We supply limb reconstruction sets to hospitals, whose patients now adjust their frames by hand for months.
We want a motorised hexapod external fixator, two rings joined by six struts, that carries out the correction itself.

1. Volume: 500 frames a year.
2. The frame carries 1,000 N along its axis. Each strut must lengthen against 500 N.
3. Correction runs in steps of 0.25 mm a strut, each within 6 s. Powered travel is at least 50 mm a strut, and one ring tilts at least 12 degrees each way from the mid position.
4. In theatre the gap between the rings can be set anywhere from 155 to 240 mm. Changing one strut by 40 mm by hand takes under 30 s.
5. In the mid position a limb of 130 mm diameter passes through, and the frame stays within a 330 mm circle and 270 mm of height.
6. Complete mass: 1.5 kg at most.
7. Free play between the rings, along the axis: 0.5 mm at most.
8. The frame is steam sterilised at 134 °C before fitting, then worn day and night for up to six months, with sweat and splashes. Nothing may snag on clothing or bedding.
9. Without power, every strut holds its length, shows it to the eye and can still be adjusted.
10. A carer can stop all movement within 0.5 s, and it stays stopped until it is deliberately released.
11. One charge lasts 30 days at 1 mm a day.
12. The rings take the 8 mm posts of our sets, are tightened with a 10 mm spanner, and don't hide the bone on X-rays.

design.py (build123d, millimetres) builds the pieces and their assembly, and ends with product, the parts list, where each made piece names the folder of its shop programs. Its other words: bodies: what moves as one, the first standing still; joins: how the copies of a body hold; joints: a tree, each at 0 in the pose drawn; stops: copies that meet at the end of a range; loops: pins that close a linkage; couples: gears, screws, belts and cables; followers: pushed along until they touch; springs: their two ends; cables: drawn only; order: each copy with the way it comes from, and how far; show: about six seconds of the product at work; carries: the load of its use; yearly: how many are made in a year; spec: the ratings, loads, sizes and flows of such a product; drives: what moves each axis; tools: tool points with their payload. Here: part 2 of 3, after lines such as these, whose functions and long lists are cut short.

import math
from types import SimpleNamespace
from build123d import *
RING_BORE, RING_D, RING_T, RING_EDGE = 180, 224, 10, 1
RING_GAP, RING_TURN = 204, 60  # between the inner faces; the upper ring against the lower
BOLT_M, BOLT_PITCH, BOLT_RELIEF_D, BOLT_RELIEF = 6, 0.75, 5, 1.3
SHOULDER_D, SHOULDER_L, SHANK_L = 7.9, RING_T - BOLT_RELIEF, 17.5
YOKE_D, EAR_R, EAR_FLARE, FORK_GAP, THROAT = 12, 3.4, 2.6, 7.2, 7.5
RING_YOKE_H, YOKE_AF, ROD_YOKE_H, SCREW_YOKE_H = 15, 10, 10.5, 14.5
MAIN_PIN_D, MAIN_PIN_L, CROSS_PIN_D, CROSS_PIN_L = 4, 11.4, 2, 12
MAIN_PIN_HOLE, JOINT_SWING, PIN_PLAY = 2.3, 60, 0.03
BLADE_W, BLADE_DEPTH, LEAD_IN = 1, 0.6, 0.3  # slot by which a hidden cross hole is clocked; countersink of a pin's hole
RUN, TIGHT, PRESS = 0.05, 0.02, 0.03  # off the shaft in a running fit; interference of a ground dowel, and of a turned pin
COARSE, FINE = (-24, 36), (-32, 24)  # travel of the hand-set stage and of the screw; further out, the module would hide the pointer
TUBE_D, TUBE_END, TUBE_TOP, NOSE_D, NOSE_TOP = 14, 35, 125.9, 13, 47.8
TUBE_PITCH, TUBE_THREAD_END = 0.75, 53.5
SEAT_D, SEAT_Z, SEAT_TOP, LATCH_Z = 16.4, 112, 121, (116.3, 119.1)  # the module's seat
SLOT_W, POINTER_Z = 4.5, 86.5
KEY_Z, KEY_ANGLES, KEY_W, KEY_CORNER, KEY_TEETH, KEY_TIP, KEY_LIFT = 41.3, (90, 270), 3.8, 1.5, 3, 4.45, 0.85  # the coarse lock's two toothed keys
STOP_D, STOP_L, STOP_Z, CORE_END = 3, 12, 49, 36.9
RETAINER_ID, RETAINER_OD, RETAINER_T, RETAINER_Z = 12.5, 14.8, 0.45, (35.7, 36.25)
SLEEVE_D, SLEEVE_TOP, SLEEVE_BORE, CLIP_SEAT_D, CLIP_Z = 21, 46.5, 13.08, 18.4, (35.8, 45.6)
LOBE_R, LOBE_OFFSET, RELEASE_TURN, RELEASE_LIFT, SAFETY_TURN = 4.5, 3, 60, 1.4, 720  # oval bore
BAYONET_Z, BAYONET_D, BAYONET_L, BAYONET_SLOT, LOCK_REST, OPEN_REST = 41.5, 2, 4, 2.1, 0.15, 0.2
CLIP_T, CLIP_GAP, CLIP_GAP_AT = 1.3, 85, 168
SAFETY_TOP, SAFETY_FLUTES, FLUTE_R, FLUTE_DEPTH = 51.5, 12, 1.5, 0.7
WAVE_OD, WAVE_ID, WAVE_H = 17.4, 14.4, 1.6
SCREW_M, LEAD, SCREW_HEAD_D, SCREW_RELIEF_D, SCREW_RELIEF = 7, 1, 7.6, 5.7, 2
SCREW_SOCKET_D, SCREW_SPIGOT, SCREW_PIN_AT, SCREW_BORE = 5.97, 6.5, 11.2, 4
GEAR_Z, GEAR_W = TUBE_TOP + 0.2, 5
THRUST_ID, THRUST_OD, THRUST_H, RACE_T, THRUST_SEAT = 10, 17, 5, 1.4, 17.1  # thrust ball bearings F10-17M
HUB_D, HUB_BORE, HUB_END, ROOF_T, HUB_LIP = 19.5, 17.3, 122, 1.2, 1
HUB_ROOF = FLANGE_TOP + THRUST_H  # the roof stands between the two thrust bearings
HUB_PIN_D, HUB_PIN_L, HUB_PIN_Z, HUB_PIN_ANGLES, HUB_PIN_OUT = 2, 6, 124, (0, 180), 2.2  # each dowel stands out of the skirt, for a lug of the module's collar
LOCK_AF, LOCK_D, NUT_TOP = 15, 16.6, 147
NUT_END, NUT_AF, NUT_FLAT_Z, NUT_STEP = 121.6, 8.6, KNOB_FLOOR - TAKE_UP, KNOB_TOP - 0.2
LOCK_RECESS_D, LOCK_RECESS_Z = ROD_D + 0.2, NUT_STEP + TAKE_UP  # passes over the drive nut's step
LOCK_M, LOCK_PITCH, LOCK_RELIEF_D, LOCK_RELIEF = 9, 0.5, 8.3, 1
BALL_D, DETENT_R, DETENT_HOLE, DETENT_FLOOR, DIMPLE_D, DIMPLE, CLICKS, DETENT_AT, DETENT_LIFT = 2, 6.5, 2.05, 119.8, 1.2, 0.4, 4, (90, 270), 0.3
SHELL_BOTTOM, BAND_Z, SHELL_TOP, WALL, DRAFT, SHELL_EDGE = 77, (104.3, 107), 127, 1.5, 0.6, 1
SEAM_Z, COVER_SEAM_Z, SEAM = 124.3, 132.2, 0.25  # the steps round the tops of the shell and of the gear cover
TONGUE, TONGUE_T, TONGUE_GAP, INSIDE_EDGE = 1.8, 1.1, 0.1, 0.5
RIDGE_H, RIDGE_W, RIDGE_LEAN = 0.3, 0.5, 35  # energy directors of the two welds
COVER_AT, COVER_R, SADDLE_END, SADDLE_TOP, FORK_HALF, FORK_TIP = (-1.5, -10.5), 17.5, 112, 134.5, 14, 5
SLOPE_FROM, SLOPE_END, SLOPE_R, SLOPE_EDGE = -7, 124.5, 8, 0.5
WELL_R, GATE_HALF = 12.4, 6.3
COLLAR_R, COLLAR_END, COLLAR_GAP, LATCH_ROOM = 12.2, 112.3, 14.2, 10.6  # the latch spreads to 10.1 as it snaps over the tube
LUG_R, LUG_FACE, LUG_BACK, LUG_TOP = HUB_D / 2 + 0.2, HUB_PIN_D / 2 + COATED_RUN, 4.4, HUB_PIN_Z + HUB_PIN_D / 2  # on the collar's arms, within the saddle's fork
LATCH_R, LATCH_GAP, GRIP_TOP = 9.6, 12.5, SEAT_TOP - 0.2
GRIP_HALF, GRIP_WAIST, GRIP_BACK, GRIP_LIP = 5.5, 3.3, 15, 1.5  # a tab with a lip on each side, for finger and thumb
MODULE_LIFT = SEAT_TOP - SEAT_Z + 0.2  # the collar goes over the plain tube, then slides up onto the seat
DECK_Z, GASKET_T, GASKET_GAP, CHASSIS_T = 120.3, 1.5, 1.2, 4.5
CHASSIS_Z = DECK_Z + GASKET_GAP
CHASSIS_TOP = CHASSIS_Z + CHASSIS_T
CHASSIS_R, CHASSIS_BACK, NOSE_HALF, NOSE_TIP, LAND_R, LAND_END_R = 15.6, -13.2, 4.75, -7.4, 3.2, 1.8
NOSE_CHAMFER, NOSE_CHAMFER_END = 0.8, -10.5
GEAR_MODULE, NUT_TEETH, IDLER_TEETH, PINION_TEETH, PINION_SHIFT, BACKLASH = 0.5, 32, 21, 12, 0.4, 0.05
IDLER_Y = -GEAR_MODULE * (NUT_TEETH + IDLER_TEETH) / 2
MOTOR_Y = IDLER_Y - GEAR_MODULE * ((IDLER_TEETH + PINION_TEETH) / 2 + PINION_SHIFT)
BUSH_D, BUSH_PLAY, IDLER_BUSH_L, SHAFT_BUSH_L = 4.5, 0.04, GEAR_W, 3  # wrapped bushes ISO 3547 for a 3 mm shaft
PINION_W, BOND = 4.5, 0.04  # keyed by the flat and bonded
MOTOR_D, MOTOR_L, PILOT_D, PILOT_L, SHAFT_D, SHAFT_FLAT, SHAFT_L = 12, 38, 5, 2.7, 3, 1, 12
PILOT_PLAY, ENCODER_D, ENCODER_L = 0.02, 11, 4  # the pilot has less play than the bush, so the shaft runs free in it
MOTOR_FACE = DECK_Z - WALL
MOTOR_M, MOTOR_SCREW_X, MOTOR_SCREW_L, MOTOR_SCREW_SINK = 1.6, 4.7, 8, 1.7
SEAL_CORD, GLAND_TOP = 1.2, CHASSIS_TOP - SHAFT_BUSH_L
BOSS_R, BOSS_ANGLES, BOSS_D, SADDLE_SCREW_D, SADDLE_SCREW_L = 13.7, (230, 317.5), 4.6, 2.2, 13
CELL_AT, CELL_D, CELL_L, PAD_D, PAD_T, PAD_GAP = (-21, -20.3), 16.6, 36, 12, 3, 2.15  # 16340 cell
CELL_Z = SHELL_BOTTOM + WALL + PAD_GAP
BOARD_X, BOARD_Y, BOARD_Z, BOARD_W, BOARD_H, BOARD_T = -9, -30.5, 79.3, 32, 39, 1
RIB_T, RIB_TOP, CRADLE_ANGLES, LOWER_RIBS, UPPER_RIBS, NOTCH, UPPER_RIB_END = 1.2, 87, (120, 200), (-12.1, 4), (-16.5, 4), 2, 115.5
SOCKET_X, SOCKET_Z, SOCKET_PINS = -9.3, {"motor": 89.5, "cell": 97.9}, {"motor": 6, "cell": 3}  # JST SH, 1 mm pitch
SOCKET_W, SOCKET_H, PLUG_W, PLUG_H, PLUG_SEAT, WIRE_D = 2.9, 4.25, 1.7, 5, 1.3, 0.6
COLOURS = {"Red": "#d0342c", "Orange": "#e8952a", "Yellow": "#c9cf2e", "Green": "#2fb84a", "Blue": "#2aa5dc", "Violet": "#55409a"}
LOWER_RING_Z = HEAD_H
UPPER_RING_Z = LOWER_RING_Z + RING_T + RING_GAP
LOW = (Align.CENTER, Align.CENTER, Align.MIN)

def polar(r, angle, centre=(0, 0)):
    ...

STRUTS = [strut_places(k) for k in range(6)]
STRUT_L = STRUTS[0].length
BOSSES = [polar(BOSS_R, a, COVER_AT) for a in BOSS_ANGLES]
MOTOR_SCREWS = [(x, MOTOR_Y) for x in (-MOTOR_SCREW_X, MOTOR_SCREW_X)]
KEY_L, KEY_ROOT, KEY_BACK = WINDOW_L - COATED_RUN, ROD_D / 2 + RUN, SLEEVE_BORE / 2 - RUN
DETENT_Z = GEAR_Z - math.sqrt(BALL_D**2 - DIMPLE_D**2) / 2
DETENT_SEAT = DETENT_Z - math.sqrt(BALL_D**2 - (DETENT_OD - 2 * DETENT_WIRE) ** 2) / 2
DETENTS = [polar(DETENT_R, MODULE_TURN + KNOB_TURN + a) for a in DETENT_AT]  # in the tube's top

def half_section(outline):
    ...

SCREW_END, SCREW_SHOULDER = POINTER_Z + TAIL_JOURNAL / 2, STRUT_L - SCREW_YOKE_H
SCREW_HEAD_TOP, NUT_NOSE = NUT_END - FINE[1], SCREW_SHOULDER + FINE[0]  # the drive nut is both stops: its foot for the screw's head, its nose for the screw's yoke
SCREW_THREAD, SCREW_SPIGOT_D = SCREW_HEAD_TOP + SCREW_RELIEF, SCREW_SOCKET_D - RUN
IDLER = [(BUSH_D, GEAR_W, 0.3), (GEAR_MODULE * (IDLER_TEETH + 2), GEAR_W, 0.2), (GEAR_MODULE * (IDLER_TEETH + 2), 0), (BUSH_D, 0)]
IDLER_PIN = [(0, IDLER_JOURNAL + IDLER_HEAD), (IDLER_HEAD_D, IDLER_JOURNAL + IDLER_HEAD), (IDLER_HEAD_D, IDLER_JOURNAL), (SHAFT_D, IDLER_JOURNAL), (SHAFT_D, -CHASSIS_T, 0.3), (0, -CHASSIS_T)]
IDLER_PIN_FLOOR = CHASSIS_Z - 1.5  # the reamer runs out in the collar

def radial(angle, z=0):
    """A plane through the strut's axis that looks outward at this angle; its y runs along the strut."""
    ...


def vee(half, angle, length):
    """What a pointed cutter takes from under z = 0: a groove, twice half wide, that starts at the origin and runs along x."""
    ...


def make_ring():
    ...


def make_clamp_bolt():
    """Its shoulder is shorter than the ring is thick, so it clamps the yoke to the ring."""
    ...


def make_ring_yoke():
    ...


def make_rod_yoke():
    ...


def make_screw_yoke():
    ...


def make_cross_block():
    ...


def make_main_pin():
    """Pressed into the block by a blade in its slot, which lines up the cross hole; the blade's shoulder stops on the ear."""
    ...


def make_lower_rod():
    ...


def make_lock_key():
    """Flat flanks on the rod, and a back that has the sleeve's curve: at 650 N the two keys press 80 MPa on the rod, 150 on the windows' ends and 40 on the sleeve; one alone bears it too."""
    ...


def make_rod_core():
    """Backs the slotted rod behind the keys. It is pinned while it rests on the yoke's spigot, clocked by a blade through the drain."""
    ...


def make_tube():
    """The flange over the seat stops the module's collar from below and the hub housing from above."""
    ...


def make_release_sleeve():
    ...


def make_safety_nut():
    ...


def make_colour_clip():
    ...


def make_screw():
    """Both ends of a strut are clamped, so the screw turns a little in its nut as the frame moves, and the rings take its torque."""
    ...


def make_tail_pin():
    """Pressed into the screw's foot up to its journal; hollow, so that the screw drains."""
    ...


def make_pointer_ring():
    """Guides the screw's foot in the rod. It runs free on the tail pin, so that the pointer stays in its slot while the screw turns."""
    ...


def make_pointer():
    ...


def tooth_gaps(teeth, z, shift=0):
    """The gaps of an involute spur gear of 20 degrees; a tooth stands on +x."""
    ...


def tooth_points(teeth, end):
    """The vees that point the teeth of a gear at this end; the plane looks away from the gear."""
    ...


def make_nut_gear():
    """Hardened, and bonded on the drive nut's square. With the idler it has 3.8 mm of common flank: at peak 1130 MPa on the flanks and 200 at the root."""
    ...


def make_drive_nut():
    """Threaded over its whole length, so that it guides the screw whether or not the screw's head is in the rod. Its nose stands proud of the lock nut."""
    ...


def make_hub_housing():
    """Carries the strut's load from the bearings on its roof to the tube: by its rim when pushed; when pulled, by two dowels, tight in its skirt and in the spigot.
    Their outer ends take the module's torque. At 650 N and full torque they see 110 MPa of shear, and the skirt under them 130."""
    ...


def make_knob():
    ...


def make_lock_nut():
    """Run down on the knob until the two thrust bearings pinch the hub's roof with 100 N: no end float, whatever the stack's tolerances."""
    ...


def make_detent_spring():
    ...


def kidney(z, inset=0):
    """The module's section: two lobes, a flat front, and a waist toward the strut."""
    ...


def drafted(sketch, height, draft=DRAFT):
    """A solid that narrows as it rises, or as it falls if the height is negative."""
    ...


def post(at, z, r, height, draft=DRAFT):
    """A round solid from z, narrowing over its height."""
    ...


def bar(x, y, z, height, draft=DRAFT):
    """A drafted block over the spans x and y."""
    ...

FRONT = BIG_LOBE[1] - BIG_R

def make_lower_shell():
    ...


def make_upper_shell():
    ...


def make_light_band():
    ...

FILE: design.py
def saddle_plan(inset=0):
    """The round gear cover, run out into the fork."""
    tip, centre, r = Vector(-FORK_HALF, FORK_TIP), Vector(COVER_AT), COVER_R - inset
    normal = (tip - centre).normalized().rotate(Axis.Z, math.degrees(math.acos(COVER_R / (tip - centre).length)))
    side = FORK_HALF - inset
    crease = (side, COVER_AT[1] - math.sqrt(r * r - (side - COVER_AT[0]) ** 2))
    with BuildSketch(Plane.XY.offset(SADDLE_END), mode=Mode.PRIVATE) as plan:
        with BuildLine():
            ThreePointArc(centre + normal * r, polar(r, 270, COVER_AT), crease)
            Polyline(crease, (side, FORK_TIP), (-FORK_HALF + inset / -normal.X, FORK_TIP), centre + normal * r)
        make_face()
    return plan.sketch


def saddle_slope(drop=0):
    """All that lies over the fork's sloping top."""
    run, top = FORK_TIP - SLOPE_FROM, SADDLE_TOP - drop
    with BuildSketch(Plane.YZ, mode=Mode.PRIVATE) as over:
        Polygon((FRONT, top), (SLOPE_FROM, top), (FORK_TIP + run, 2 * SLOPE_END - SADDLE_TOP - drop), (FORK_TIP + run, top + run), (FRONT, top + run), align=None)
        fillet(over.vertices().sort_by_distance((SLOPE_FROM, top, 0))[0], SLOPE_R - drop)
    return over.sketch


def saddle_well():
    """The room for the hub and the collar, open to the back."""
    height = SADDLE_TOP - SADDLE_END + 1
    with BuildPart(mode=Mode.PRIVATE) as well:
        add(post((0, 0), SADDLE_END, WELL_R, height, -DRAFT))
        add(bar((-WELL_R, WELL_R), (0, COVER_R), SADDLE_END, height, -DRAFT))
    return well.part


def saddle_room():
    """All that is hollowed from below: the gear chamber, its gate to the hub, and the room for the shell."""
    height = SADDLE_TOP - WALL - SADDLE_END
    with BuildPart(mode=Mode.PRIVATE) as room:
        add(drafted(saddle_plan(WALL), height))
        add(post((0, 0), SADDLE_END, WELL_R + WALL, height, -DRAFT), mode=Mode.SUBTRACT)
        add(bar((0, COVER_R), (SLOPE_FROM - WALL, COVER_R), SADDLE_END, height, -DRAFT), mode=Mode.SUBTRACT)
        add(bar((-2 * COVER_R, 0), (-WALL, COVER_R), SADDLE_END, height, -DRAFT), mode=Mode.SUBTRACT)
        add(bar((-GATE_HALF, GATE_HALF), (-COVER_R, 0), SADDLE_END, height))
        extrude(saddle_slope(WALL), 2 * COVER_R, both=True, mode=Mode.SUBTRACT)
        add(drafted(kidney(SADDLE_END, -0.05), DECK_Z - SADDLE_END))  # its rim seats on the deck
        with Locations(COVER_AT):
            for a in BOSS_ANGLES:  # screw bosses, tied to the wall
                add(post((BOSS_R, 0), CHASSIS_TOP, BOSS_D / 2, height, -DRAFT), rotation=(0, 0, a), mode=Mode.SUBTRACT)
                add(bar((BOSS_R, 2 * COVER_R), (-BOSS_D / 2, BOSS_D / 2), CHASSIS_TOP, height, -DRAFT), rotation=(0, 0, a), mode=Mode.SUBTRACT)
        for at in BOSSES:
            add(post(at, CHASSIS_TOP, 0.42 * SADDLE_SCREW_D, SADDLE_TOP - 1.2 - CHASSIS_TOP))
    return room.part


def make_saddle():
    room, well = saddle_room(), saddle_well()
    with BuildPart() as saddle:
        add(drafted(saddle_plan(), SADDLE_TOP - SADDLE_END))
        add(post(COVER_AT, SADDLE_END, COVER_R - SEAM, SADDLE_TOP - SADDLE_END), mode=Mode.INTERSECT)
        fillet(saddle.edges().group_by(Axis.Z)[-1], SHELL_EDGE)
        add(drafted(saddle_plan(), COVER_SEAM_Z - SADDLE_END))
        extrude(saddle_slope(), 2 * COVER_R, both=True, mode=Mode.SUBTRACT)
        fillet([e for e in saddle.edges().filter_by(GeomType.LINE) if e.center().Z > SLOPE_END and e.bounding_box().size.Y > FORK_TIP and e.center().Y > SLOPE_FROM], SLOPE_EDGE)
        add(room, mode=Mode.SUBTRACT)
        add(well, mode=Mode.SUBTRACT)
    return saddle.part


def make_latch():
    """A C that snaps into the seat's groove and the collar's, so that the module can't slide down; it pulls out by its grip."""
    foot, tip = LATCH_Z[0] + 0.1, math.degrees(math.acos(LATCH_GAP / TUBE_D))
    with BuildSketch(Plane.XY.offset(foot), mode=Mode.PRIVATE) as plan:
        Circle(LATCH_R)
        Circle(TUBE_D / 2, mode=Mode.SUBTRACT)
        Polygon(polar(TUBE_D / 2, 180 + tip), polar(2 * LATCH_R, 180 + tip + 24), polar(2 * LATCH_R, 270), polar(2 * LATCH_R, -tip - 24), polar(TUBE_D / 2, -tip),
                align=None, mode=Mode.SUBTRACT)  # the gap, with its lead-in
    lip = GRIP_BACK - GRIP_LIP
    side = [(GRIP_HALF, 0), (GRIP_HALF, LATCH_R - GRIP_LIP), (GRIP_WAIST, LATCH_R + GRIP_LIP), (GRIP_WAIST, lip), (GRIP_HALF, lip), (GRIP_HALF, GRIP_BACK)]
    with BuildSketch(Plane.XY.offset(foot), mode=Mode.PRIVATE) as grip:
        Polygon(*side, *[(-x, y) for x, y in side[::-1]], align=None)
    with BuildPart() as latch:
        add(drafted(grip.sketch, GRIP_TOP - foot))
        fillet([e for e in latch.edges() if e.center().Y > LATCH_R and foot + 1 < e.center().Z < GRIP_TOP - 1], INSIDE_EDGE)
        add(post((0, 0), foot, SEAT_D / 2 + 0.1, GRIP_TOP - foot, -DRAFT), mode=Mode.SUBTRACT)
        add(drafted(plan.sketch, LATCH_Z[1] - 0.1 - foot))
        add(post((0, (SEAT_D / 2 + GRIP_BACK) / 2), foot, GRIP_WAIST - WALL, GRIP_TOP - foot, -DRAFT), mode=Mode.SUBTRACT)
    return latch.part


def chassis_plan(z):
    with BuildSketch(Plane.XY.offset(z), mode=Mode.PRIVATE) as plan:
        with Locations(COVER_AT):
            Circle(CHASSIS_R)
        with Locations((FORK_HALF - WALL - 0.5, CHASSIS_BACK)):
            Rectangle(3 * CHASSIS_R, 2 * CHASSIS_R, align=(Align.MAX, Align.MAX), mode=Mode.INTERSECT)
    return plan.sketch


def chassis_outline():
    with BuildSketch(Plane.XY.offset(CHASSIS_Z), mode=Mode.PRIVATE) as plan:
        add(chassis_plan(0))
        with Locations((0, NOSE_TIP)):
            Rectangle(2 * NOSE_HALF, NOSE_TIP - CHASSIS_BACK, align=(Align.CENTER, Align.MAX))
        Circle(SEAT_D / 2, mode=Mode.SUBTRACT)
        fillet([v for v in plan.vertices() if abs(abs(v.X) - NOSE_HALF) < 0.01 and abs(v.Y - CHASSIS_BACK) < 0.01], 1.6)
    return plan.sketch


def chassis_land(z, more=0):
    """Takes the motor screws' pull, and limits the gasket's squeeze."""
    lean = math.degrees(math.acos((LAND_R - LAND_END_R) / MOTOR_SCREW_X))
    middle, end = LAND_R + more, LAND_END_R + more
    with BuildSketch(Plane((0, MOTOR_Y, z)), mode=Mode.PRIVATE) as land:
        with BuildLine():
            for a in (0, 180):
                centre = polar(MOTOR_SCREW_X, a)
                Line(polar(middle, a - lean), polar(end, a - lean, centre))
                ThreePointArc(*[polar(end, a + turn, centre) for turn in (-lean, 0, lean)])
                Line(polar(end, a + lean, centre), polar(middle, a + lean))
                ThreePointArc(*[polar(middle, a + turn) for turn in (lean, 90, 180 - lean)])
        make_face()
    return land.sketch


def collar_plan():
    """Wraps the seat by 240 degrees, and so centres the module; its gap passes the plain tube."""
    with BuildSketch(Plane.XY.offset(COLLAR_END), mode=Mode.PRIVATE) as plan:
        Circle(COLLAR_R)
        Rectangle(2 * COLLAR_R, COLLAR_R, align=(Align.CENTER, Align.MAX), mode=Mode.INTERSECT)
        Rectangle(2 * COLLAR_R, FORK_TIP, align=(Align.CENTER, Align.MIN))
        Circle(SEAT_D / 2, mode=Mode.SUBTRACT)
        Rectangle(COLLAR_GAP, COLLAR_R, align=(Align.CENTER, Align.MIN), mode=Mode.SUBTRACT)
    return plan.sketch


def collar_lugs():
    """They slide up behind the hub's dowels, close under the gears: there they take the drive's torque and hold the idler in mesh."""
    with BuildSketch(Plane.XY.offset(SEAT_TOP), mode=Mode.PRIVATE) as plan:
        with Locations((0, LUG_FACE)):
            Rectangle(2 * COLLAR_R, LUG_BACK - LUG_FACE, align=(Align.CENTER, Align.MIN))
        Circle(LUG_R, mode=Mode.SUBTRACT)
    return plan.sketch


def make_chassis():
    lead_in = vee(NOSE_CHAMFER + LEAD_IN, 90, -NOSE_CHAMFER_END)
    with BuildPart() as chassis:
        extrude(collar_plan(), CHASSIS_Z - COLLAR_END, dir=(0, 0, 1))
        with BuildSketch(Plane.XY.offset(SEAT_TOP)):  # only the nose and the lugs rise past the tube's flange
            Rectangle(3 * COLLAR_R, 3 * COLLAR_R)
            with Locations((0, NOSE_TIP)):
                Rectangle(2 * NOSE_HALF, COLLAR_R, align=(Align.CENTER, Align.MAX), mode=Mode.SUBTRACT)
        extrude(amount=CHASSIS_T, mode=Mode.SUBTRACT)
        extrude(collar_lugs(), LUG_TOP - SEAT_TOP, dir=(0, 0, 1))
        with BuildSketch(Plane.XY.offset(LATCH_Z[0])), Locations((0, COLLAR_R / 2)):
            SlotCenterToCenter(COLLAR_R, 2 * LATCH_ROOM, rotation=90)
        extrude(amount=LATCH_Z[1] - LATCH_Z[0], mode=Mode.SUBTRACT)
        extrude(chassis_outline(), CHASSIS_T, dir=(0, 0, 1))
        with Locations(*[(side * (NOSE_HALF + LEAD_IN), NOSE_CHAMFER_END, CHASSIS_TOP) for side in (1, -1)]):  # leads the nose into the hub's notch
            add(lead_in, rotation=(0, 0, 90), mode=Mode.SUBTRACT)
        extrude(chassis_land(DECK_Z), GASKET_GAP, dir=(0, 0, 1))
        with Locations((0, MOTOR_Y, DECK_Z)):
            Cylinder(PILOT_D / 2, GLAND_TOP - DECK_Z, align=LOW, mode=Mode.SUBTRACT)
        with Locations((0, MOTOR_Y, CHASSIS_TOP)):  # for the bush that bears the shaft right under the pinion
            CounterSinkHole(BUSH_D / 2, BUSH_D / 2 + LEAD_IN / 2, counter_sink_angle=90)
        with Locations((0, IDLER_Y, CHASSIS_TOP)):
            CounterSinkHole((SHAFT_D - TIGHT) / 2, SHAFT_D / 2 + LEAD_IN / 2, CHASSIS_TOP - IDLER_PIN_FLOOR, 90)
        with Locations(*[(*at, CHASSIS_TOP) for at in MOTOR_SCREWS]):
            CounterBoreHole((MOTOR_M + 0.2) / 2, MOTOR_M + 0.05, MOTOR_SCREW_SINK)
        with Locations(*[(*at, CHASSIS_TOP) for at in BOSSES]):
            Hole((SADDLE_SCREW_D + 0.2) / 2)
    return chassis.part


def gasket_plan():
    with BuildSketch(mode=Mode.PRIVATE) as plan:
        add(chassis_plan(0))
        add(chassis_land(0, 0.05), mode=Mode.SUBTRACT)
        with Locations(*BOSSES):
            Circle(SADDLE_SCREW_D / 2, mode=Mode.SUBTRACT)
    return plan.sketch


def make_gasket():
    with BuildPart() as gasket:
        extrude(gasket_plan(), GASKET_T, dir=(0, 0, 1))
    return gasket.part


def make_idler():
    points = tooth_points(IDLER_TEETH, Plane.XY.offset(GEAR_W))
    with BuildPart() as idler:
        revolve(half_section(IDLER), Axis.Z)
        extrude(tooth_gaps(IDLER_TEETH, 0), GEAR_W, mode=Mode.SUBTRACT)
        add(points, mode=Mode.SUBTRACT)
    return idler.part


def make_idler_pin():
    """Pressed in on a flat anvil, flush with the chassis's underside."""
    with BuildPart() as pin:
        revolve(half_section(IDLER_PIN), Axis.Z)
    return pin.part


def make_pinion():
    with BuildPart() as pinion:
        with BuildSketch():
            Circle(SHAFT_D / 2 + BOND)
            with Locations((SHAFT_FLAT + BOND, 0)):
                Rectangle(SHAFT_D, SHAFT_D, align=(Align.MIN, Align.CENTER), mode=Mode.SUBTRACT)
        bore = extrude(amount=PINION_W, mode=Mode.PRIVATE)
        Cylinder(GEAR_MODULE * (PINION_TEETH / 2 + 1 + PINION_SHIFT), PINION_W, align=LOW)
        add(bore, mode=Mode.SUBTRACT)
        extrude(tooth_gaps(PINION_TEETH, 0, PINION_SHIFT), PINION_W, mode=Mode.SUBTRACT)
    return pinion.part


def make_cell_pad():
    with BuildPart() as pad:
        Cylinder(PAD_D / 2, PAD_T)
    return pad.part


def board_plan():
    """The board's x runs against the module's; its parts face the motor and the cell."""
    with BuildSketch(mode=Mode.PRIVATE) as plan:
        RectangleRounded(BOARD_W, BOARD_H, 1, align=(Align.CENTER, Align.MIN))
        with Locations(*[(BOARD_X - x, 0) for x in LOWER_RIBS]):  # deep enough for both welds to close
            SlotOverall(2 * (NOTCH + 2 * RIDGE_H + 0.1), RIB_T + 0.2, rotation=90, mode=Mode.SUBTRACT)
    return plan.sketch


def make_board():
    with BuildPart() as board:
        extrude(board_plan(), BOARD_T)
    return board.part


# ---------------------------------------------------------------- bought parts
def make_dowel(d, length):
    with BuildPart() as pin:
        Cylinder(d / 2, length, align=LOW)
        chamfer(pin.edges().filter_by(GeomType.CIRCLE), d / 10)
    return pin.part


def make_ball(d):
    with BuildPart() as ball:
        Sphere(d / 2)
    return ball.part


def make_cap_screw(m, length, head):
    with BuildPart() as screw:
        revolve(half_section([(0, m), (head, m, 0.1), (head, 0), (m, 0), (m, -length, 0.12 * m), (0, -length)]), Axis.Z)
        with BuildSketch(Plane.XY.offset(m)):
            RegularPolygon(0.75, 6, major_radius=False)
        extrude(amount=-0.55 * m, mode=Mode.SUBTRACT)
    return screw.part


def make_thrust_bearing():
    with BuildPart() as bearing:
        Cylinder(THRUST_OD / 2, RACE_T, align=LOW)
        Cylinder(THRUST_OD / 2 - 0.3, THRUST_H - RACE_T, align=LOW)
        Hole(THRUST_ID / 2 + 0.1)
    return bearing.part


def make_thrust_race():
    with BuildPart() as race:
        with Locations((0, 0, THRUST_H - RACE_T)):
            Cylinder(THRUST_OD / 2 - 0.1, RACE_T, align=LOW)
        Hole(THRUST_ID / 2)
    return race.part


def make_saddle_screw():
    with BuildPart() as screw:
        revolve(half_section([(0, 1.8), (4.2, 1.8, 0.7), (4.2, 0), (SADDLE_SCREW_D, 0), (SADDLE_SCREW_D, 1.8 - SADDLE_SCREW_L), (0.4, -SADDLE_SCREW_L), (0, -SADDLE_SCREW_L)]), Axis.Z)
        with Locations((0, 0, 1.8)):
            for turn in (0, 90):
                Box(2.2, 0.5, 2, rotation=(0, 0, turn), mode=Mode.SUBTRACT)
    return screw.part


def make_wave_spring():
    with BuildPart() as spring:
        Cylinder(WAVE_OD / 2, WAVE_H, align=LOW)
        Hole(WAVE_ID / 2)
    return spring.part


def make_retaining_ring():
    with BuildPart() as ring:
        Cylinder(RETAINER_OD / 2, RETAINER_T, align=LOW)
        Hole(RETAINER_ID / 2)
    return ring.part


def make_bush(length):
    with BuildPart() as bush:
        revolve(half_section([(SHAFT_D + BUSH_PLAY, length, 0.1), (BUSH_D + TIGHT, length, 0.2), (BUSH_D + TIGHT, 0, 0.2), (SHAFT_D + BUSH_PLAY, 0, 0.1)]), Axis.Z)
    return bush.part


def make_shaft_seal():
    with BuildPart() as seal:
        Torus((SHAFT_D + SEAL_CORD) / 2, SEAL_CORD / 2)
    return seal.part


def make_gearmotor():
    """Gearhead, motor and encoder; the face is at z = 0."""
    with BuildPart() as motor:
        revolve(half_section([(SHAFT_D + RUN, PILOT_L), (PILOT_D - PILOT_PLAY, PILOT_L, 0.3), (PILOT_D - PILOT_PLAY, 0), (MOTOR_D, 0, 0.2), (MOTOR_D, -17), (MOTOR_D - 0.4, -17),
                              (MOTOR_D - 0.4, ENCODER_L - MOTOR_L), (ENCODER_D, ENCODER_L - MOTOR_L), (ENCODER_D, -MOTOR_L, 0.4), (0, -MOTOR_L), (0, -3), (SHAFT_D + RUN, -3)]), Axis.Z)
        with Locations((-MOTOR_SCREW_X, 0), (MOTOR_SCREW_X, 0)):
            Hole(MOTOR_M / 2, 3)
    return motor.part


def make_gearmotor_shaft():
    with BuildPart() as shaft:
        revolve(half_section([(0, SHAFT_L), (SHAFT_D, SHAFT_L, 0.3), (SHAFT_D, -2.95), (0, -2.95)]), Axis.Z)
        with Locations((SHAFT_FLAT, 0, GEAR_Z - MOTOR_FACE)):
            Box(SHAFT_D, SHAFT_D, SHAFT_L, align=(Align.MIN, Align.CENTER, Align.MIN), mode=Mode.SUBTRACT)
    return shaft.part


def make_cell():
    with BuildPart() as cell:
        Cylinder(CELL_D / 2, CELL_L, align=LOW)
        fillet(cell.edges().filter_by(GeomType.CIRCLE), 0.6)
    return cell.part


def make_socket(pins):
    with BuildPart() as socket:
        Box(SOCKET_W, pins + 2, SOCKET_H, align=LOW)
        with Locations((0, 0, PLUG_SEAT)):
            Box(PLUG_W, pins + 1, SOCKET_H, align=LOW, mode=Mode.SUBTRACT)
            with Locations((PLUG_W / 2, 0)):  # key
                Box(0.6, 1, SOCKET_H, align=LOW, mode=Mode.SUBTRACT)
    return socket.part


def make_plug(pins):
    with BuildPart() as plug:
        Box(PLUG_W, pins + 1 + 2 * TIGHT, PLUG_H, align=LOW)
        with Locations((PLUG_W / 2, 0)):
            Box(0.6, 1, PLUG_H, align=LOW)
        with Locations((0, 0, SOCKET_H - PLUG_SEAT + 0.1)):
            Box(SOCKET_W, pins + 2, PLUG_H - SOCKET_H + PLUG_SEAT - 0.1, align=LOW)
    return plug.part


# ---------------------------------------------------------------- places within a strut and a module
def outward(angle, z, r):
    """z of the piece points away from the strut's axis."""
    return Location(radial(angle, z).offset(r))


def bolt_places(s):
    return Pos(s.low.X, s.low.Y, LOWER_RING_Z) * Rot(180, 0, 0), Pos(s.high.X, s.high.Y, UPPER_RING_Z + RING_T)


BOARD_PLACE = Location(Plane((BOARD_X, BOARD_Y, BOARD_Z), x_dir=(-1, 0, 0), z_dir=(0, 1, 0)))
SOCKET_PLACE = {name: BOARD_PLACE * Pos(BOARD_X - SOCKET_X, z - BOARD_Z, BOARD_T) for name, z in SOCKET_Z.items()}
THRUST_PLACES = (Pos(0, 0, HUB_ROOF) * Rot(180, 0, 0), Pos(0, 0, HUB_ROOF + ROOF_T))  # the first takes pull, the second push
PAD_ZS = (CELL_Z - PAD_GAP / 2, CELL_Z + CELL_L + PAD_GAP / 2)

if __name__ == "__main__":
    ring, clamp_bolt = make_ring(), make_clamp_bolt()
    ring_yoke, rod_yoke, screw_yoke, block, main_pin = make_ring_yoke(), make_rod_yoke(), make_screw_yoke(), make_cross_block(), make_main_pin()
    rod, tube, key, sleeve, safety_nut, clip = make_lower_rod(), make_tube(), make_lock_key(), make_release_sleeve(), make_safety_nut(), make_colour_clip()
    screw, tail_pin, pointer_ring, pointer = make_screw(), make_tail_pin(), make_pointer_ring(), make_pointer()
    drive_nut, nut_gear, lock_nut, hub, knob, detent_spring = make_drive_nut(), make_nut_gear(), make_lock_nut(), make_hub_housing(), make_knob(), make_detent_spring()
    lower_shell, upper_shell, band, saddle, latch = make_lower_shell(), make_upper_shell(), make_light_band(), make_saddle(), make_latch()
    chassis, gasket, idler, idler_pin, pinion, pad, board = make_chassis(), make_gasket(), make_idler(), make_idler_pin(), make_pinion(), make_cell_pad(), make_board()
    core, retainer, thrust_bearing, thrust_race = make_rod_core(), make_retaining_ring(), make_thrust_bearing(), make_thrust_race()
    cross_pin, stop_pin, bayonet_pin, ball = make_dowel(CROSS_PIN_D, CROSS_PIN_L), make_dowel(STOP_D, STOP_L), make_dowel(BAYONET_D, BAYONET_L), make_ball(BALL_D)
    wave_spring, idler_bush, shaft_bush = make_wave_spring(), make_bush(IDLER_BUSH_L), make_bush(SHAFT_BUSH_L)
    hub_pin, motor_screw, saddle_screw = make_dowel(HUB_PIN_D, HUB_PIN_L), make_cap_screw(MOTOR_M, MOTOR_SCREW_L, 3), make_saddle_screw()
    motor, shaft, seal, cell = make_gearmotor(), make_gearmotor_shaft(), make_shaft_seal(), make_cell()
    sockets, plugs = {name: make_socket(n) for name, n in SOCKET_PINS.items()}, {name: make_plug(n) for name, n in SOCKET_PINS.items()}
    assembly = Compound(children=[
        Pos(0, 0, LOWER_RING_Z) * ring,  # Ring-1
        Pos(0, 0, UPPER_RING_Z) * Rot(0, 0, RING_TURN) * ring,  # Ring-2
        *[place * clamp_bolt for s in STRUTS for place in bolt_places(s)],  # Clamp bolt
        *[place * ring_yoke for s in STRUTS for place in s.ring_yokes],  # Ring yoke
        *[place * block for s in STRUTS for place in s.crosses],  # Cross block

        *[place * main_pin for s in STRUTS for place in s.crosses],  # Main pin
        *[place * outward(0, 0, -CROSS_PIN_L / 2) * cross_pin for s in STRUTS for place in s.crosses],  # Cross pin
        *[s.rod_yoke * rod_yoke for s in STRUTS],  # Rod yoke
        *[s.tube * rod for s in STRUTS],  # Lower rod
        *[s.tube * tube for s in STRUTS],  # Tube
        *[s.tube * core for s in STRUTS],  # Rod core
        *[s.tube * outward(0, STOP_Z, -STOP_L / 2) * stop_pin for s in STRUTS],  # Stop pin
        *[s.tube * Pos(0, 0, RETAINER_Z[0]) * retainer for s in STRUTS],  # Retaining ring
        *[s.tube * outward(a, KEY_Z, 0) * key for s in STRUTS for a in KEY_ANGLES],  # Lock key
        *[s.tube * sleeve for s in STRUTS],  # Release sleeve
        *[s.tube * outward(0, BAYONET_Z, CLIP_SEAT_D / 2 - BAYONET_L) * bayonet_pin for s in STRUTS],  # Bayonet pin
        *[s.tube * Pos(0, 0, SLEEVE_TOP) * wave_spring for s in STRUTS],  # Wave spring
        *[s.tube * safety_nut for s in STRUTS],  # Safety nut
        STRUTS[0].tube * clip,  # Red clip-1
        STRUTS[1].tube * clip,  # Orange clip-1
        STRUTS[2].tube * clip,  # Yellow clip-1
        STRUTS[3].tube * clip,  # Green clip-1
        STRUTS[4].tube * clip,  # Blue clip-1
        STRUTS[5].tube * clip,  # Violet clip-1
        *[s.screw * screw for s in STRUTS],  # Lead screw
        *[s.screw * tail_pin for s in STRUTS],  # Tail pin
        *[s.tube * pointer_ring for s in STRUTS],  # Pointer ring
        *[s.tube * outward(0, POINTER_Z, 0) * pointer for s in STRUTS],  # Pointer
        *[s.screw_yoke * screw_yoke for s in STRUTS],  # Screw yoke
        *[s.screw * outward(0, STRUT_L - SCREW_PIN_AT, -CROSS_PIN_L / 2) * cross_pin for s in STRUTS],  # Screw pin
        *[s.knob * drive_nut for s in STRUTS],  # Drive nut
        *[s.knob * Pos(0, 0, GEAR_Z) * nut_gear for s in STRUTS],  # Nut gear
        *[s.module * place * thrust_bearing for s in STRUTS for place in THRUST_PLACES],  # Thrust bearing
        *[s.module * place * thrust_race for s in STRUTS for place in THRUST_PLACES],  # Thrust race
        *[s.module * hub for s in STRUTS],  # Hub housing
        *[s.module * outward(a, HUB_PIN_Z, HUB_D / 2 + HUB_PIN_OUT - HUB_PIN_L) * hub_pin for s in STRUTS for a in HUB_PIN_ANGLES],  # Hub pin
        *[s.knob * knob for s in STRUTS],  # Knob
        *[s.knob * lock_nut for s in STRUTS],  # Lock nut
        *[s.tube * Pos(*at, DETENT_Z) * ball for s in STRUTS for at in DETENTS],  # Detent ball
        *[s.tube * Pos(*at, DETENT_FLOOR) * detent_spring for s in STRUTS for at in DETENTS],  # Detent spring
        *[s.module * lower_shell for s in STRUTS],  # Lower shell
        *[s.module * band for s in STRUTS],  # Light band
        *[s.module * upper_shell for s in STRUTS],  # Upper shell
        *[s.module * saddle for s in STRUTS],  # Saddle
        *[s.module * latch for s in STRUTS],  # Latch
        *[s.module * Pos(0, 0, DECK_Z + (GASKET_GAP - GASKET_T) / 2) * gasket for s in STRUTS],  # Gasket
        *[s.module * chassis for s in STRUTS],  # Chassis
        *[s.module * Pos(0, MOTOR_Y, MOTOR_FACE) * motor for s in STRUTS],  # Gearmotor
        *[s.module * Pos(0, MOTOR_Y, MOTOR_FACE) * Rot(0, 0, 90) * shaft for s in STRUTS],  # Gearmotor shaft
        *[s.module * Pos(0, MOTOR_Y, (MOTOR_FACE + PILOT_L + GLAND_TOP) / 2) * seal for s in STRUTS],  # Shaft seal
        *[s.module * Pos(0, MOTOR_Y, GLAND_TOP) * shaft_bush for s in STRUTS],  # Shaft bush
        *[s.module * Pos(*at, CHASSIS_TOP - MOTOR_SCREW_SINK) * motor_screw for s in STRUTS for at in MOTOR_SCREWS],  # Motor screw
        *[s.module * Pos(0, MOTOR_Y, GEAR_Z) * Rot(0, 0, 90) * pinion for s in STRUTS],  # Pinion
        *[s.module * Pos(0, IDLER_Y, GEAR_Z) * Rot(0, 0, 90) * idler for s in STRUTS],  # Idler
        *[s.module * Pos(0, IDLER_Y, GEAR_Z) * idler_bush for s in STRUTS],  # Idler bush
        *[s.module * Pos(0, IDLER_Y, CHASSIS_TOP) * idler_pin for s in STRUTS],  # Idler pin
        *[s.module * Pos(*at, MOTOR_FACE) * Rot(180, 0, 0) * saddle_screw for s in STRUTS for at in BOSSES],  # Saddle screw
        *[s.module * Pos(*CELL_AT, CELL_Z) * cell for s in STRUTS],  # Cell
        *[s.module * Pos(*CELL_AT, z) * pad for s in STRUTS for z in PAD_ZS],  # Cell pad
        *[s.module * BOARD_PLACE * board for s in STRUTS],  # Board
        *[s.module * SOCKET_PLACE["motor"] * sockets["motor"] for s in STRUTS],  # Motor socket
        *[s.module * SOCKET_PLACE["cell"] * sockets["cell"] for s in STRUTS],  # Cell socket
        *[s.module * SOCKET_PLACE["motor"] * Pos(0, 0, PLUG_SEAT) * plugs["motor"] for s in STRUTS],  # Motor plug
        *[s.module * SOCKET_PLACE["cell"] * Pos(0, 0, PLUG_SEAT) * plugs["cell"] for s in STRUTS],  # Cell plug
    ])


# ---------------------------------------------------------------- the product
A2 = {"material": "stainless steel 304", "finish": "stainless steel"}
A4 = {"material": "stainless steel 316", "finish": "stainless steel"}  # cold-drawn bar and tube: it bears steam, sweat and saline
STEEL = {"material": "stainless steel 420", "finish": "stainless steel"}  # only what is hardened; tempered low and passivated
MOTOR = "12 mm planetary gear motor 900:1 with encoder, 3 V DC, 0.5 N m, 9 rpm, 0.9 A stall"
THRUST = f"stainless thrust ball bearing F10-17M, {THRUST_ID} x {THRUST_OD} x {THRUST_H}, 2.4 kN static"


def thread(male, d, pitch, start, end):
    return {"male": male, "d": d, "pitch": pitch, "from": [0, 0, start], "to": [0, 0, end]}


PIECES = {
    "Ring": {"folder": "ring", "material": "carbon fibre epoxy", "finish": "#1c1c1e plastic"},
    "Clamp bolt": {"folder": "clamp_bolt", **A4, "threads": [thread(True, BOLT_M, BOLT_PITCH, -RING_T, -SHANK_L)]},
    "Ring yoke": {"folder": "ring_yoke", **A4, "threads": [thread(False, BOLT_M, BOLT_PITCH, -RING_YOKE_H, -THROAT)]},
    "Cross block": {"folder": "cross_block", **A4},
    "Main pin": {"folder": "main_pin", **STEEL},
    "Cross pin": {"bought": f"hardened dowel pin ISO 8734 {CROSS_PIN_D} m6 x {CROSS_PIN_L}", **STEEL},
    "Rod yoke": {"folder": "rod_yoke", **A4},
    "Lower rod": {"folder": "lower_rod", **A4},
    "Tube": {"folder": "tube", "material": "aluminium 7075-T6", "finish": "#141416 hard anodised",  # its bore too, which insulates it from the rod and the drive nut
             "threads": [thread(True, TUBE_D, TUBE_PITCH, NOSE_TOP, TUBE_THREAD_END)]},
    "Rod core": {"folder": "rod_core", "material": "aluminium 7075-T6", "finish": "aluminium"},
    "Stop pin": {"bought": f"hardened dowel pin ISO 8734 {STOP_D} m6 x {STOP_L}", **STEEL},
    "Retaining ring": {"bought": f"spiral retaining ring for a {NOSE_D} mm shaft, groove {RETAINER_ID}", **A2},
    "Lock key": {"folder": "lock_key", **STEEL},
    "Release sleeve": {"folder": "release_sleeve", **STEEL},
    "Bayonet pin": {"bought": f"ISO2338 {BAYONET_D}x{BAYONET_L}", **A2},
    "Wave spring": {"bought": "stainless crest-to-crest wave spring 14.4 x 17.4, free 4.2, solid 1.0, 3 N/mm", "material": "stainless spring steel 301", "grams": 0.3},
    "Safety nut": {"folder": "safety_nut", "material": "aluminium 6061-T6", "finish": "aluminium", "threads": [thread(False, TUBE_D, TUBE_PITCH, SLEEVE_TOP + WAVE_H, SAFETY_TOP)]},
    **{f"{name} clip": {"folder": "colour_clip", "material": "acetal (POM)", "finish": f"{colour} plastic", "flexible": True} for name, colour in COLOURS.items()},
    "Lead screw": {"folder": "lead_screw", **A4, "threads": [thread(True, SCREW_M, LEAD, SCREW_THREAD, SCREW_SHOULDER)]},
    "Tail pin": {"folder": "tail_pin", **A4},
    "Pointer ring": {"folder": "pointer_ring", "material": "phosphor bronze", "finish": "bronze"},
    "Pointer": {"folder": "pointer", **A4},
    "Screw yoke": {"folder": "screw_yoke", **A4},
    "Screw pin": {"bought": f"hardened dowel pin ISO 8734 {CROSS_PIN_D} m6 x {CROSS_PIN_L}", **STEEL},
    "Drive nut": {"folder": "drive_nut", "material": "phosphor bronze", "finish": "bronze",
                  "threads": [thread(False, SCREW_M, LEAD, NUT_END, NUT_NOSE), thread(True, LOCK_M, LOCK_PITCH, NUT_STEP + LOCK_RELIEF, NUT_NOSE)]},
    "Nut gear": {"folder": "nut_gear", **STEEL},
    "Thrust bearing": {"bought": THRUST, **STEEL, "grams": 2.5},
    "Thrust race": {"bought": THRUST, **STEEL, "grams": 1.5},
    "Hub housing": {"folder": "hub_housing", "material": "aluminium 7075-T6", "finish": "aluminium"},
    "Hub pin": {"bought": f"ISO2338 {HUB_PIN_D}x{HUB_PIN_L}", **A2},
    "Knob": {"folder": "knob", "material": "aluminium 6061-T6", "finish": "aluminium"},
    "Lock nut": {"folder": "lock_nut", "material": "aluminium 7075-T6", "finish": "aluminium", "threads": [thread(False, LOCK_M, LOCK_PITCH, LOCK_RECESS_Z, NUT_TOP)]},
    "Detent ball": {"bought": f"BALL {BALL_D}", "material": "stainless steel 420"},
    "Detent spring": {"folder": "detent_spring", **A2},
    "Lower shell": {"folder": "lower_shell", "material": "PC", "finish": "#1b1b1f plastic"},
    "Light band": {"folder": "light_band", "material": "PC", "finish": "#1e9bff plastic"},
    "Upper shell": {"folder": "upper_shell", "material": "PC", "finish": "#101014 plastic"},
    "Saddle": {"folder": "saddle", "material": "PA6-GF30", "finish": "#2a2a2d plastic"},
    "Latch": {"folder": "latch", "material": "acetal (POM)", "finish": "#161618 plastic"},
    "Gasket": {"folder": "gasket", "material": "silicone", "finish": "grey rubber"},
    "Chassis": {"folder": "chassis", "material": "aluminium 7075-T6", "finish": "#141416 hard anodised"},
    "Gearmotor": {"bought": MOTOR, "finish": "steel", "grams": 21,
                  "threads": [{"male": False, "d": MOTOR_M, "pitch": 0.35, "from": [x, 0, 0], "to": [x, 0, -3]} for x in (-MOTOR_SCREW_X, MOTOR_SCREW_X)]},
    "Gearmotor shaft": {"bought": MOTOR, "finish": "steel", "grams": 1},
    "Shaft seal": {"bought": f"ORING {SHAFT_D}x{SEAL_CORD}", "material": "silicone"},
    "Motor screw": {"bought": f"ISO4762 M{MOTOR_M}x{MOTOR_SCREW_L}", **A2},
    "Pinion": {"folder": "pinion", **STEEL},
    "Idler": {"folder": "idler", **STEEL},
    "Idler pin": {"folder": "idler_pin", **STEEL},
    **{name: {"bought": f"wrapped bush ISO 3547 {SHAFT_D} x {BUSH_D} x {length}, PTFE on a bronze back, runs dry, 140 MPa", "material": "phosphor bronze", "finish": "bronze"}
       for name, length in (("Idler bush", IDLER_BUSH_L), ("Shaft bush", SHAFT_BUSH_L))},
    "Saddle screw": {"bought": f"TAPPING {SADDLE_SCREW_D}x{SADDLE_SCREW_L}", **A2},
    "Cell": {"bought": "lithium-ion cell 16340, 3.7 V 700 mAh, with protection board, thermistor and lead", "finish": "#3a6fb0 plastic", "grams": 17},
    "Cell pad": {"folder": "cell_pad", "material": "foam", "finish": "dark grey foam"},
    "Board": {"folder": "board", "material": "FR4", "finish": "green plastic"},
    **{f"{name.title()} socket": {"bought": f"JST SH header BM0{n}B-SRSS-TB, {n} poles, 1 A", "finish": "white plastic", "grams": 0.1} for name, n in SOCKET_PINS.items()},
    **{f"{name.title()} plug": {"bought": f"JST SH plug SHR-0{n}V-S, {n} poles, 1 A", "finish": "white plastic", "grams": 0.1} for name, n in SOCKET_PINS.items()},
}
PER_STRUT = {"Clamp bolt": 2, "Ring yoke": 2, "Cross block": 2, "Main pin": 2, "Cross pin": 2, "Lock key": len(KEY_ANGLES), "Thrust bearing": 2, "Thrust race": 2, "Hub pin": len(HUB_PIN_ANGLES),
             "Detent ball": len(DETENTS), "Detent spring": len(DETENTS), "Motor screw": 2, "Saddle screw": 2, "Cell pad": 2}


def copy(s, piece, i=0):
    """The name of a piece's copy on strut s."""
    return f"{list(COLOURS)[s.n - 1]} clip-1" if piece == "Clip" else f"{piece}-{(s.n - 1) * PER_STRUT.get(piece, 1) + i + 1}"


def copies(s, *pieces):
    return [copy(s, piece, i) for piece in pieces for i in range(PER_STRUT.get(piece, 1))]


def point(place, *at):
    return list((place * Pos(*at)).position)


def way(place, *direction):
    return list((place * Pos(*direction)).position - place.position)


def strut_bodies(s):
    cross = lambda end: [copy(s, piece, end) for piece in ("Cross block", "Main pin", "Cross pin")]
    return {f"{name} {s.n}": members for name, members in {
        "lower cross": cross(0),
        "rod": copies(s, "Rod yoke", "Lower rod"),
        "tube": copies(s, "Tube", "Rod core", "Stop pin", "Retaining ring", "Bayonet pin", "Thrust bearing", "Hub housing", "Hub pin", "Detent spring", "Lower shell", "Light band", "Upper shell", "Saddle",
                       "Latch", "Gasket", "Chassis", "Gearmotor", "Shaft seal", "Shaft bush", "Motor screw", "Idler pin", "Saddle screw", "Cell", "Cell pad", "Board", "Motor socket", "Cell socket", "Motor plug", "Cell plug"),
        "safety nut": copies(s, "Safety nut"),
        "sleeve": copies(s, "Release sleeve", "Clip", "Wave spring"),
        "key a": [copy(s, "Lock key", 0)],
        "key b": [copy(s, "Lock key", 1)],
        "drive nut": copies(s, "Drive nut", "Nut gear", "Thrust race", "Knob", "Lock nut"),
        "detent": copies(s, "Detent ball"),
        "idler": copies(s, "Idler", "Idler bush"),
        "rotor": copies(s, "Gearmotor shaft", "Pinion"),
        "pointer": copies(s, "Pointer", "Pointer ring"),
        "screw": copies(s, "Lead screw", "Tail pin", "Screw yoke", "Screw pin"),
        "upper cross": cross(1)}.items()}


def strut_joins(s):
    """The shells are welded shut ultrasonically; the cell is charged through the wall. The rod's yoke is laser welded, flush and without filler."""
    pairs = [("Rod yoke", "Lower rod", "weld"), ("Screw pin", "Screw yoke", "press"), ("Screw pin", "Lead screw", "press"),
             ("Tail pin", "Lead screw", "press"), ("Pointer", "Pointer ring", "press"), ("Bayonet pin", "Tube", "press"), ("Clip", "Release sleeve", "snap"), ("Latch", "Tube", "snap"),
             ("Stop pin", "Rod core", "press"), ("Stop pin", "Tube", "press"), ("Nut gear", "Drive nut", "glue"), ("Idler bush", "Idler", "press"), ("Shaft bush", "Chassis", "press"),
             ("Light band", "Upper shell", "weld"), ("Lower shell", "Light band", "weld"), ("Idler pin", "Chassis", "press"), ("Pinion", "Gearmotor shaft", "glue"),
             ("Motor socket", "Board", "solder"), ("Cell socket", "Board", "solder"), ("Motor plug", "Motor socket", "press"), ("Cell plug", "Cell socket", "press")]
    pinned = [(copy(s, pin, i), copy(s, "Cross block", i)) for pin in ("Main pin", "Cross pin") for i in (0, 1)]
    pinned += [(pin, copy(s, piece)) for pin in copies(s, "Hub pin") for piece in ("Hub housing", "Tube")]
    # The pads are self-adhesive; the module's four screws are set in sealant, which also locks them; the lock nut is set in a thread locker that bears steam.
    stuck = [(one, copy(s, on)) for piece, on in (("Cell pad", "Cell"), ("Motor screw", "Chassis"), ("Saddle screw", "Upper shell"), ("Lock nut", "Drive nut")) for one in copies(s, piece)]
    return [[copy(s, a), copy(s, b), how] for a, b, how in pairs] + [[a, b, "press"] for a, b in pinned] + [[a, b, "glue"] for a, b in stuck]


LOCKED = {f"coarse {s.n}": 0 for s in STRUTS}  # the hand-set stages stay locked while the motors run


def strokes(*mm):
    return {f"strut {s.n}": v for s, v in zip(STRUTS, mm)}


def swing(first, second, axis):
    """A universal joint's hinge bends this far each way from straight."""
    # With both hinges bent alike the ears meet sooner, at about 50 degrees in all
    bent = math.degrees(math.atan2(first.cross(second).dot(axis), first.dot(second)))
    return [round(-JOINT_SWING - bent), round(JOINT_SWING - bent)]


def strut_joints(s):
    n, along, up = s.n, list(s.along), Vector(0, 0, 1)
    square = s.ring_pin.cross(s.strut_pin)
    body = lambda name: name if name.endswith(" ring") else f"{name} {n}"
    joint = lambda name, kind, on, moves, at, axis, **more: {"name": f"{name} {n}", "type": kind, "on": body(on), "moves": body(moves),
                                                             "at": list(at), "axis": list(axis), **more}
    lifted = {f"safety nut {n}": SAFETY_TURN, f"release {n}.slide": RELEASE_LIFT}
    released = {**lifted, f"release {n}.turn": RELEASE_TURN}
    others = lambda name: {joint: 0 for joint in (*LOCKED, *strokes(0, 0, 0, 0, 0, 0)) if joint != f"{name} {n}"}  # the other slides stay as they are
    return [
        joint("lower swing", "hinge", "lower ring", "lower cross", s.low, s.ring_pin, range=swing(up, square, s.ring_pin)),
        joint("lower tilt", "hinge", "lower cross", "rod", s.low, s.strut_pin, range=swing(square, s.along, s.strut_pin)),
        joint("coarse", "slide", "rod", "tube", point(s.tube, 0, 0, KEY_Z), along, range=list(COARSE), holds_by=[copy(s, "Lock key"), copy(s, "Lower rod")],
              after={**others("coarse"), **released, f"key a {n}": KEY_LIFT, f"key b {n}": KEY_LIFT}),
        joint("safety nut", "screw", "tube", "safety nut", point(s.tube, 0, 0, SAFETY_TOP), along, range=[0, SAFETY_TURN], pitch=TUBE_PITCH),  # ends on the thread's run-out
        joint("release", "turn-slide", "tube", "sleeve", point(s.tube, 0, 0, BAYONET_Z), along, range={"slide": [0, RELEASE_LIFT], "turn": [0, RELEASE_TURN]}, after=lifted),  # the bayonet pin ends both
        *[joint(key, "slide", "tube", key, point(s.tube, *polar(KEY_ROOT, a), KEY_Z), way(s.tube, *polar(1, a), 0), range=[0, KEY_LIFT], after=released) for key, a in zip(("key a", "key b"), KEY_ANGLES)],
        joint("strut", "slide", "tube", "pointer", point(s.tube, 0, 0, GEAR_Z), along, range=list(FINE), after=others("strut")),
        joint("twist", "hinge", "pointer", "screw", point(s.tube, 0, 0, POINTER_Z), along),  # the thread adds 0.03 mm for 10 degrees, which the treatment plan allows for
        joint("drive nut", "hinge", "tube", "drive nut", point(s.tube, 0, 0, GEAR_Z + GEAR_W / 2), along),
        joint("detent", "slide", "tube", "detent", point(s.tube, *DETENTS[0], DETENT_Z), -s.along, range=[0, DETENT_LIFT]),
        joint("idler", "hinge", "tube", "idler", point(s.module, 0, IDLER_Y, GEAR_Z + GEAR_W / 2), along),
        joint("rotor", "hinge", "tube", "rotor", point(s.module, 0, MOTOR_Y, MOTOR_FACE), along),
        joint("upper tilt", "hinge", "screw", "upper cross", s.high, s.strut_pin, range=swing(s.along, square, s.strut_pin)),
        *[joint("upper swing", "hinge", "upper cross", "upper ring", s.high, s.ring_pin, range=swing(square, up, s.ring_pin))] * (n == 1),  # the other struts close loops here
    ]


def strut_loops(s):
    """The upper joint's main pin, in each of its two ears."""
    return [{"between": [f"upper cross {s.n}", "upper ring"], "at": list(s.high + s.ring_pin * side * (FORK_GAP + MAIN_PIN_L) / 4), "axis": list(s.ring_pin)} for side in (1, -1)]


def strut_stops(s):
    return [{"joint": f"{joint} {s.n}", "at": at, "between": copies(s, *pieces)} for joint, at, *pieces in (
        ("strut", FINE[0], "Screw yoke", "Drive nut"), ("strut", FINE[1], "Lead screw", "Drive nut"), *[("coarse", at, "Stop pin", "Lower rod") for at in COARSE])]


def strut_couples(s):
    n = s.n
    return [{"follows": f"drive nut {n}", "drive": f"strut {n}", "ratio": -360 / LEAD, "between": copies(s, "Drive nut", "Lead screw")},
            {"follows": f"idler {n}", "drive": f"drive nut {n}", "ratio": -NUT_TEETH / IDLER_TEETH, "between": copies(s, "Idler", "Nut gear")},
            {"follows": f"rotor {n}", "drive": f"idler {n}", "ratio": -IDLER_TEETH / PINION_TEETH, "between": copies(s, "Pinion", "Idler")}]


def strut_springs(s):
    n = s.n
    return [*[{"copy": copy(s, "Detent spring", i), "from": [f"tube {n}", point(s.tube, *at, DETENT_FLOOR)], "to": [f"detent {n}", point(s.tube, *at, DETENT_SEAT)]} for i, at in enumerate(DETENTS)],
            {"copy": copy(s, "Wave spring"), "from": [f"sleeve {n}", point(s.tube, 0, 0, SLEEVE_TOP)], "to": [f"safety nut {n}", point(s.tube, 0, 0, SLEEVE_TOP + WAVE_H)]}]


def strut_cables(s):
    """Each core runs to its own pole of the plug."""
    plug_y, outlet, cores = BOARD_Y + BOARD_T + PLUG_SEAT + PLUG_H, MOTOR_FACE - MOTOR_L + 1.2, []
    for k, colour in enumerate(("red", "black", "blue", "yellow", "green", "white")):
        y, z = plug_y + 2.5 + 0.7 * k, SOCKET_Z["motor"] - 2.5 + k
        x = -math.sqrt((ENCODER_D / 2) ** 2 - (y - MOTOR_Y) ** 2)
        cores.append((colour, [((x, y, outlet), (-1, 0, 0)), ((SOCKET_X + 2, y, outlet), (-1, 0, 0)), ((SOCKET_X, y, outlet + 2), (0, 0, 1)),
                               ((SOCKET_X, y, z - y + plug_y), (0, 0, 1)), ((SOCKET_X, plug_y, z), (0, -1, 0))]))
    for k, colour in enumerate(("red", "white", "black")):
        y, z, tap = plug_y + 2.5 + k, SOCKET_Z["cell"] + 1 - k, CELL_Z + CELL_L - 3
        x = CELL_AT[0] + math.sqrt((CELL_D / 2) ** 2 - (y - CELL_AT[1]) ** 2)
        cores.append((colour, [((x, y, tap), (1, 0, 0)), ((SOCKET_X, y, tap - 4), (0, 0, -1)), ((SOCKET_X, y, z + y - plug_y), (0, 0, -1)), ((SOCKET_X, plug_y, z), (0, -1, 0))]))
    return [{"d": WIRE_D, "finish": f"{colour} plastic", "through": [[f"tube {s.n}", point(s.module, *at), way(s.module, *heading)] for at, heading in points]} for colour, points in cores]


def strut_order(s):
    """Builds the universal joints, the rod, the hub, the strut and its module, each aside."""
    n = s.n
    put = lambda names, place, direction, travel: {"put": [names] if isinstance(names, str) else names, "from": way(place, *direction), "travel": travel}
    c = lambda piece, i=0: copy(s, piece, i)
    t, m, up, down = s.tube, s.module, (0, 0, 1), (0, 0, -1)
    cross = lambda i: [{"put": [c("Ring yoke", i)]}, put(c("Cross block", i), s.ring_yokes[i], up, 12), put(c("Main pin", i), s.crosses[i], up, 14)]
    joints = [{"group": f"lower joint {n}", "steps": cross(0)},
              {"group": f"upper joint {n}", "steps": [*cross(1), put(c("Screw yoke"), s.screw_yoke, down, 14), put(c("Cross pin", 1), s.crosses[1], (1, 0, 0), 14)]}]
    rod = {"group": f"rod {n}", "steps": [{"put": [c("Lower rod")]}, put(c("Rod yoke"), t, down, 5), put(c("Rod core"), t, up, 65)]}
    bearing = lambda i: [c("Thrust bearing", i), c("Thrust race", i)]
    hub = {"group": f"hub {n}", "steps": [
        {"put": [c("Drive nut")]}, put(c("Nut gear"), t, down, 11), put(bearing(0), t, up, 18), put(c("Hub housing"), t, up, 27), put(bearing(1), t, up, 12), put(c("Knob"), t, up, 17), put(c("Lock nut"), t, up, 5)]}
    screw = {"group": f"screw {n}", "steps": [{"put": [c("Tail pin")]}, put(c("Pointer ring"), t, up, 10), put(c("Lead screw"), t, up, 6)]}
    keys = [put(c("Lock key", i), t, (*polar(1, a), 0), 5) for i, a in enumerate(KEY_ANGLES)]
    strut = {"group": f"strut {n}", "steps": [
        {"put": [c("Tube")]}, put(copies(s, "Detent spring"), t, up, 9), put(copies(s, "Detent ball"), t, up, 4), put(f"@hub {n}", t, up, 8),
        *[put(c("Hub pin", i), m, (*polar(1, a), 0), 6) for i, a in enumerate(HUB_PIN_ANGLES)], put(f"@screw {n}", t, down, 155),
        put(f"@rod {n}", t, down, 66), put(c("Pointer"), t, (1, 0, 0), 14), put(c("Stop pin"), t, (1, 0, 0), 15), put(c("Safety nut"), t, down, 58), put(c("Wave spring"), t, down, 54),
        *keys, put(c("Release sleeve"), t, down, 52), put(c("Bayonet pin"), t, (1, 0, 0), 8), {"put": [c("Retaining ring")], "in_place": "wound"},
        put(c("Clip"), t, (*polar(1, CLIP_GAP_AT + 180), 0), 22), put(f"@lower joint {n}", t, down, 14), put(c("Cross pin"), s.crosses[0], (1, 0, 0), 14),
        put(f"@upper joint {n}", t, up, 10), put(c("Screw pin"), s.screw, (1, 0, 0), 14)]}
    # Both leads are plugged while the board lies on the bench, just below the motor's end; board and cell then slide in side by side.
    board = {"group": f"board {n}", "steps": [{"put": [c("Board")]}, put(copies(s, "Motor socket", "Cell socket"), m, (0, 1, 0), 5), put(copies(s, "Motor plug", "Cell plug"), m, (0, 1, 0), 6)]}
    idler = {"group": f"idler {n}", "steps": [{"put": [c("Idler")]}, put(c("Idler bush"), m, up, 7)]}
    module = {"group": f"module {n}", "steps": [
        {"put": [c("Chassis")]}, put(c("Shaft bush"), m, up, 5), put(f"@idler {n}", m, up, 6), put(c("Idler pin"), m, up, 12),
        put(c("Shaft seal"), m, down, 6), put(c("Gasket"), m, down, 5), put(c("Upper shell"), m, down, 15),
        put(copies(s, "Gearmotor", "Gearmotor shaft"), m, down, 30), put(copies(s, "Motor screw"), m, up, 12), put(c("Pinion"), m, up, 8), put(c("Saddle"), m, up, 25),
        put(copies(s, "Saddle screw"), m, down, 55), put(f"@board {n}", m, down, 45), put(c("Cell pad", 1), m, down, 45), put(c("Cell"), m, down, 42), put(c("Cell pad"), m, down, 8),
        put(c("Light band"), m, down, 35), put(c("Lower shell"), m, down, 30)]}
    return [*joints, rod, hub, screw, strut, board, idler, module]


def latch_way(s):
    """Off the back of the strut, then sideways out of the frame."""
    side = math.copysign(60, Vector(way(s.module, 1, 0, 0)).dot(s.low + s.high - Vector(0, 0, s.low.Z + s.high.Z)))
    return [way(s.module, 0, 15, 0), way(s.module, side, 0, 0)]


ORDER = [
    *[step for s in STRUTS for step in strut_order(s)],
    {"put": ["Ring-1"]},
    *[step for s in STRUTS for step in ({"put": [f"@strut {s.n}"], "from": [0, 0, 1], "travel": 15}, {"put": [copy(s, "Clamp bolt")], "from": [0, 0, -1], "travel": 20})],
    {"put": ["Ring-2"], "from": [0, 0, 1], "travel": 15},
    *[{"put": [copy(s, "Clamp bolt", 1)], "from": [0, 0, 1], "travel": 20} for s in STRUTS],
    *[step for s in STRUTS for step in ({"put": [f"@module {s.n}"], "path": [way(s.module, 0, 0, -MODULE_LIFT), way(s.module, 0, -18, 0)]},
                                        {"put": [copy(s, "Latch")], "path": latch_way(s)})],
]


product = {
    "name": "Motorised hexapod external fixator",
    "yearly": 500,
    "pieces": PIECES,
    "bodies": {"lower ring": ["Ring-1"], "upper ring": ["Ring-2", *[copy(s, piece, 1) for s in STRUTS for piece in ("Ring yoke", "Clamp bolt")]],
               **{name: members for s in STRUTS for name, members in strut_bodies(s).items()}},
    "joins": [join for s in STRUTS for join in strut_joins(s)],
    "joints": [joint for s in STRUTS for joint in strut_joints(s)],
    "loops": [loop for s in STRUTS[1:] for loop in strut_loops(s)],
    "stops": [stop for s in STRUTS for stop in strut_stops(s)],
    "couples": [couple for s in STRUTS for couple in strut_couples(s)],
    "followers": [{"joint": f"detent {s.n}", "between": [copy(s, "Detent ball"), copy(s, "Nut gear")], "toward": -1} for s in STRUTS],
    "springs": [spring for s in STRUTS for spring in strut_springs(s)],
    # The knob turns the same nut by hand once the module is off. Peak is the motor at 0.6 A, 0.56 N m, where the controller stops it.
    # With the two bushes at a friction of 0.12 and all else dry at 0.28, the train passes 0.75: shaft bush 0.915, idler bush 0.934 (both tooth forces add on it), meshes 0.925 and 0.95.
    # So 0.5 N m x 32/12 gives 1.0 N m at the nut. Its journals take 19%, the detent 0.07 N m, and thread and thrust bearing 1.25 N mm a newton: 590 N, and 670 N at peak.
    # End play of a strut: joints 0.12, coarse lock 0.17, thread 0.07 mm; the drive nut is preloaded, and both yokes are clamped.
    "drives": [{"joint": f"strut {s.n}", "by": copies(s, "Gearmotor", "Gearmotor shaft"), "rated": 500, "peak": 650, "speed": 0.055} for s in STRUTS],
    "tools": [{"on": "Ring-2", "at": [0, 0, UPPER_RING_Z + RING_T / 2], "payload_kg": 100}],
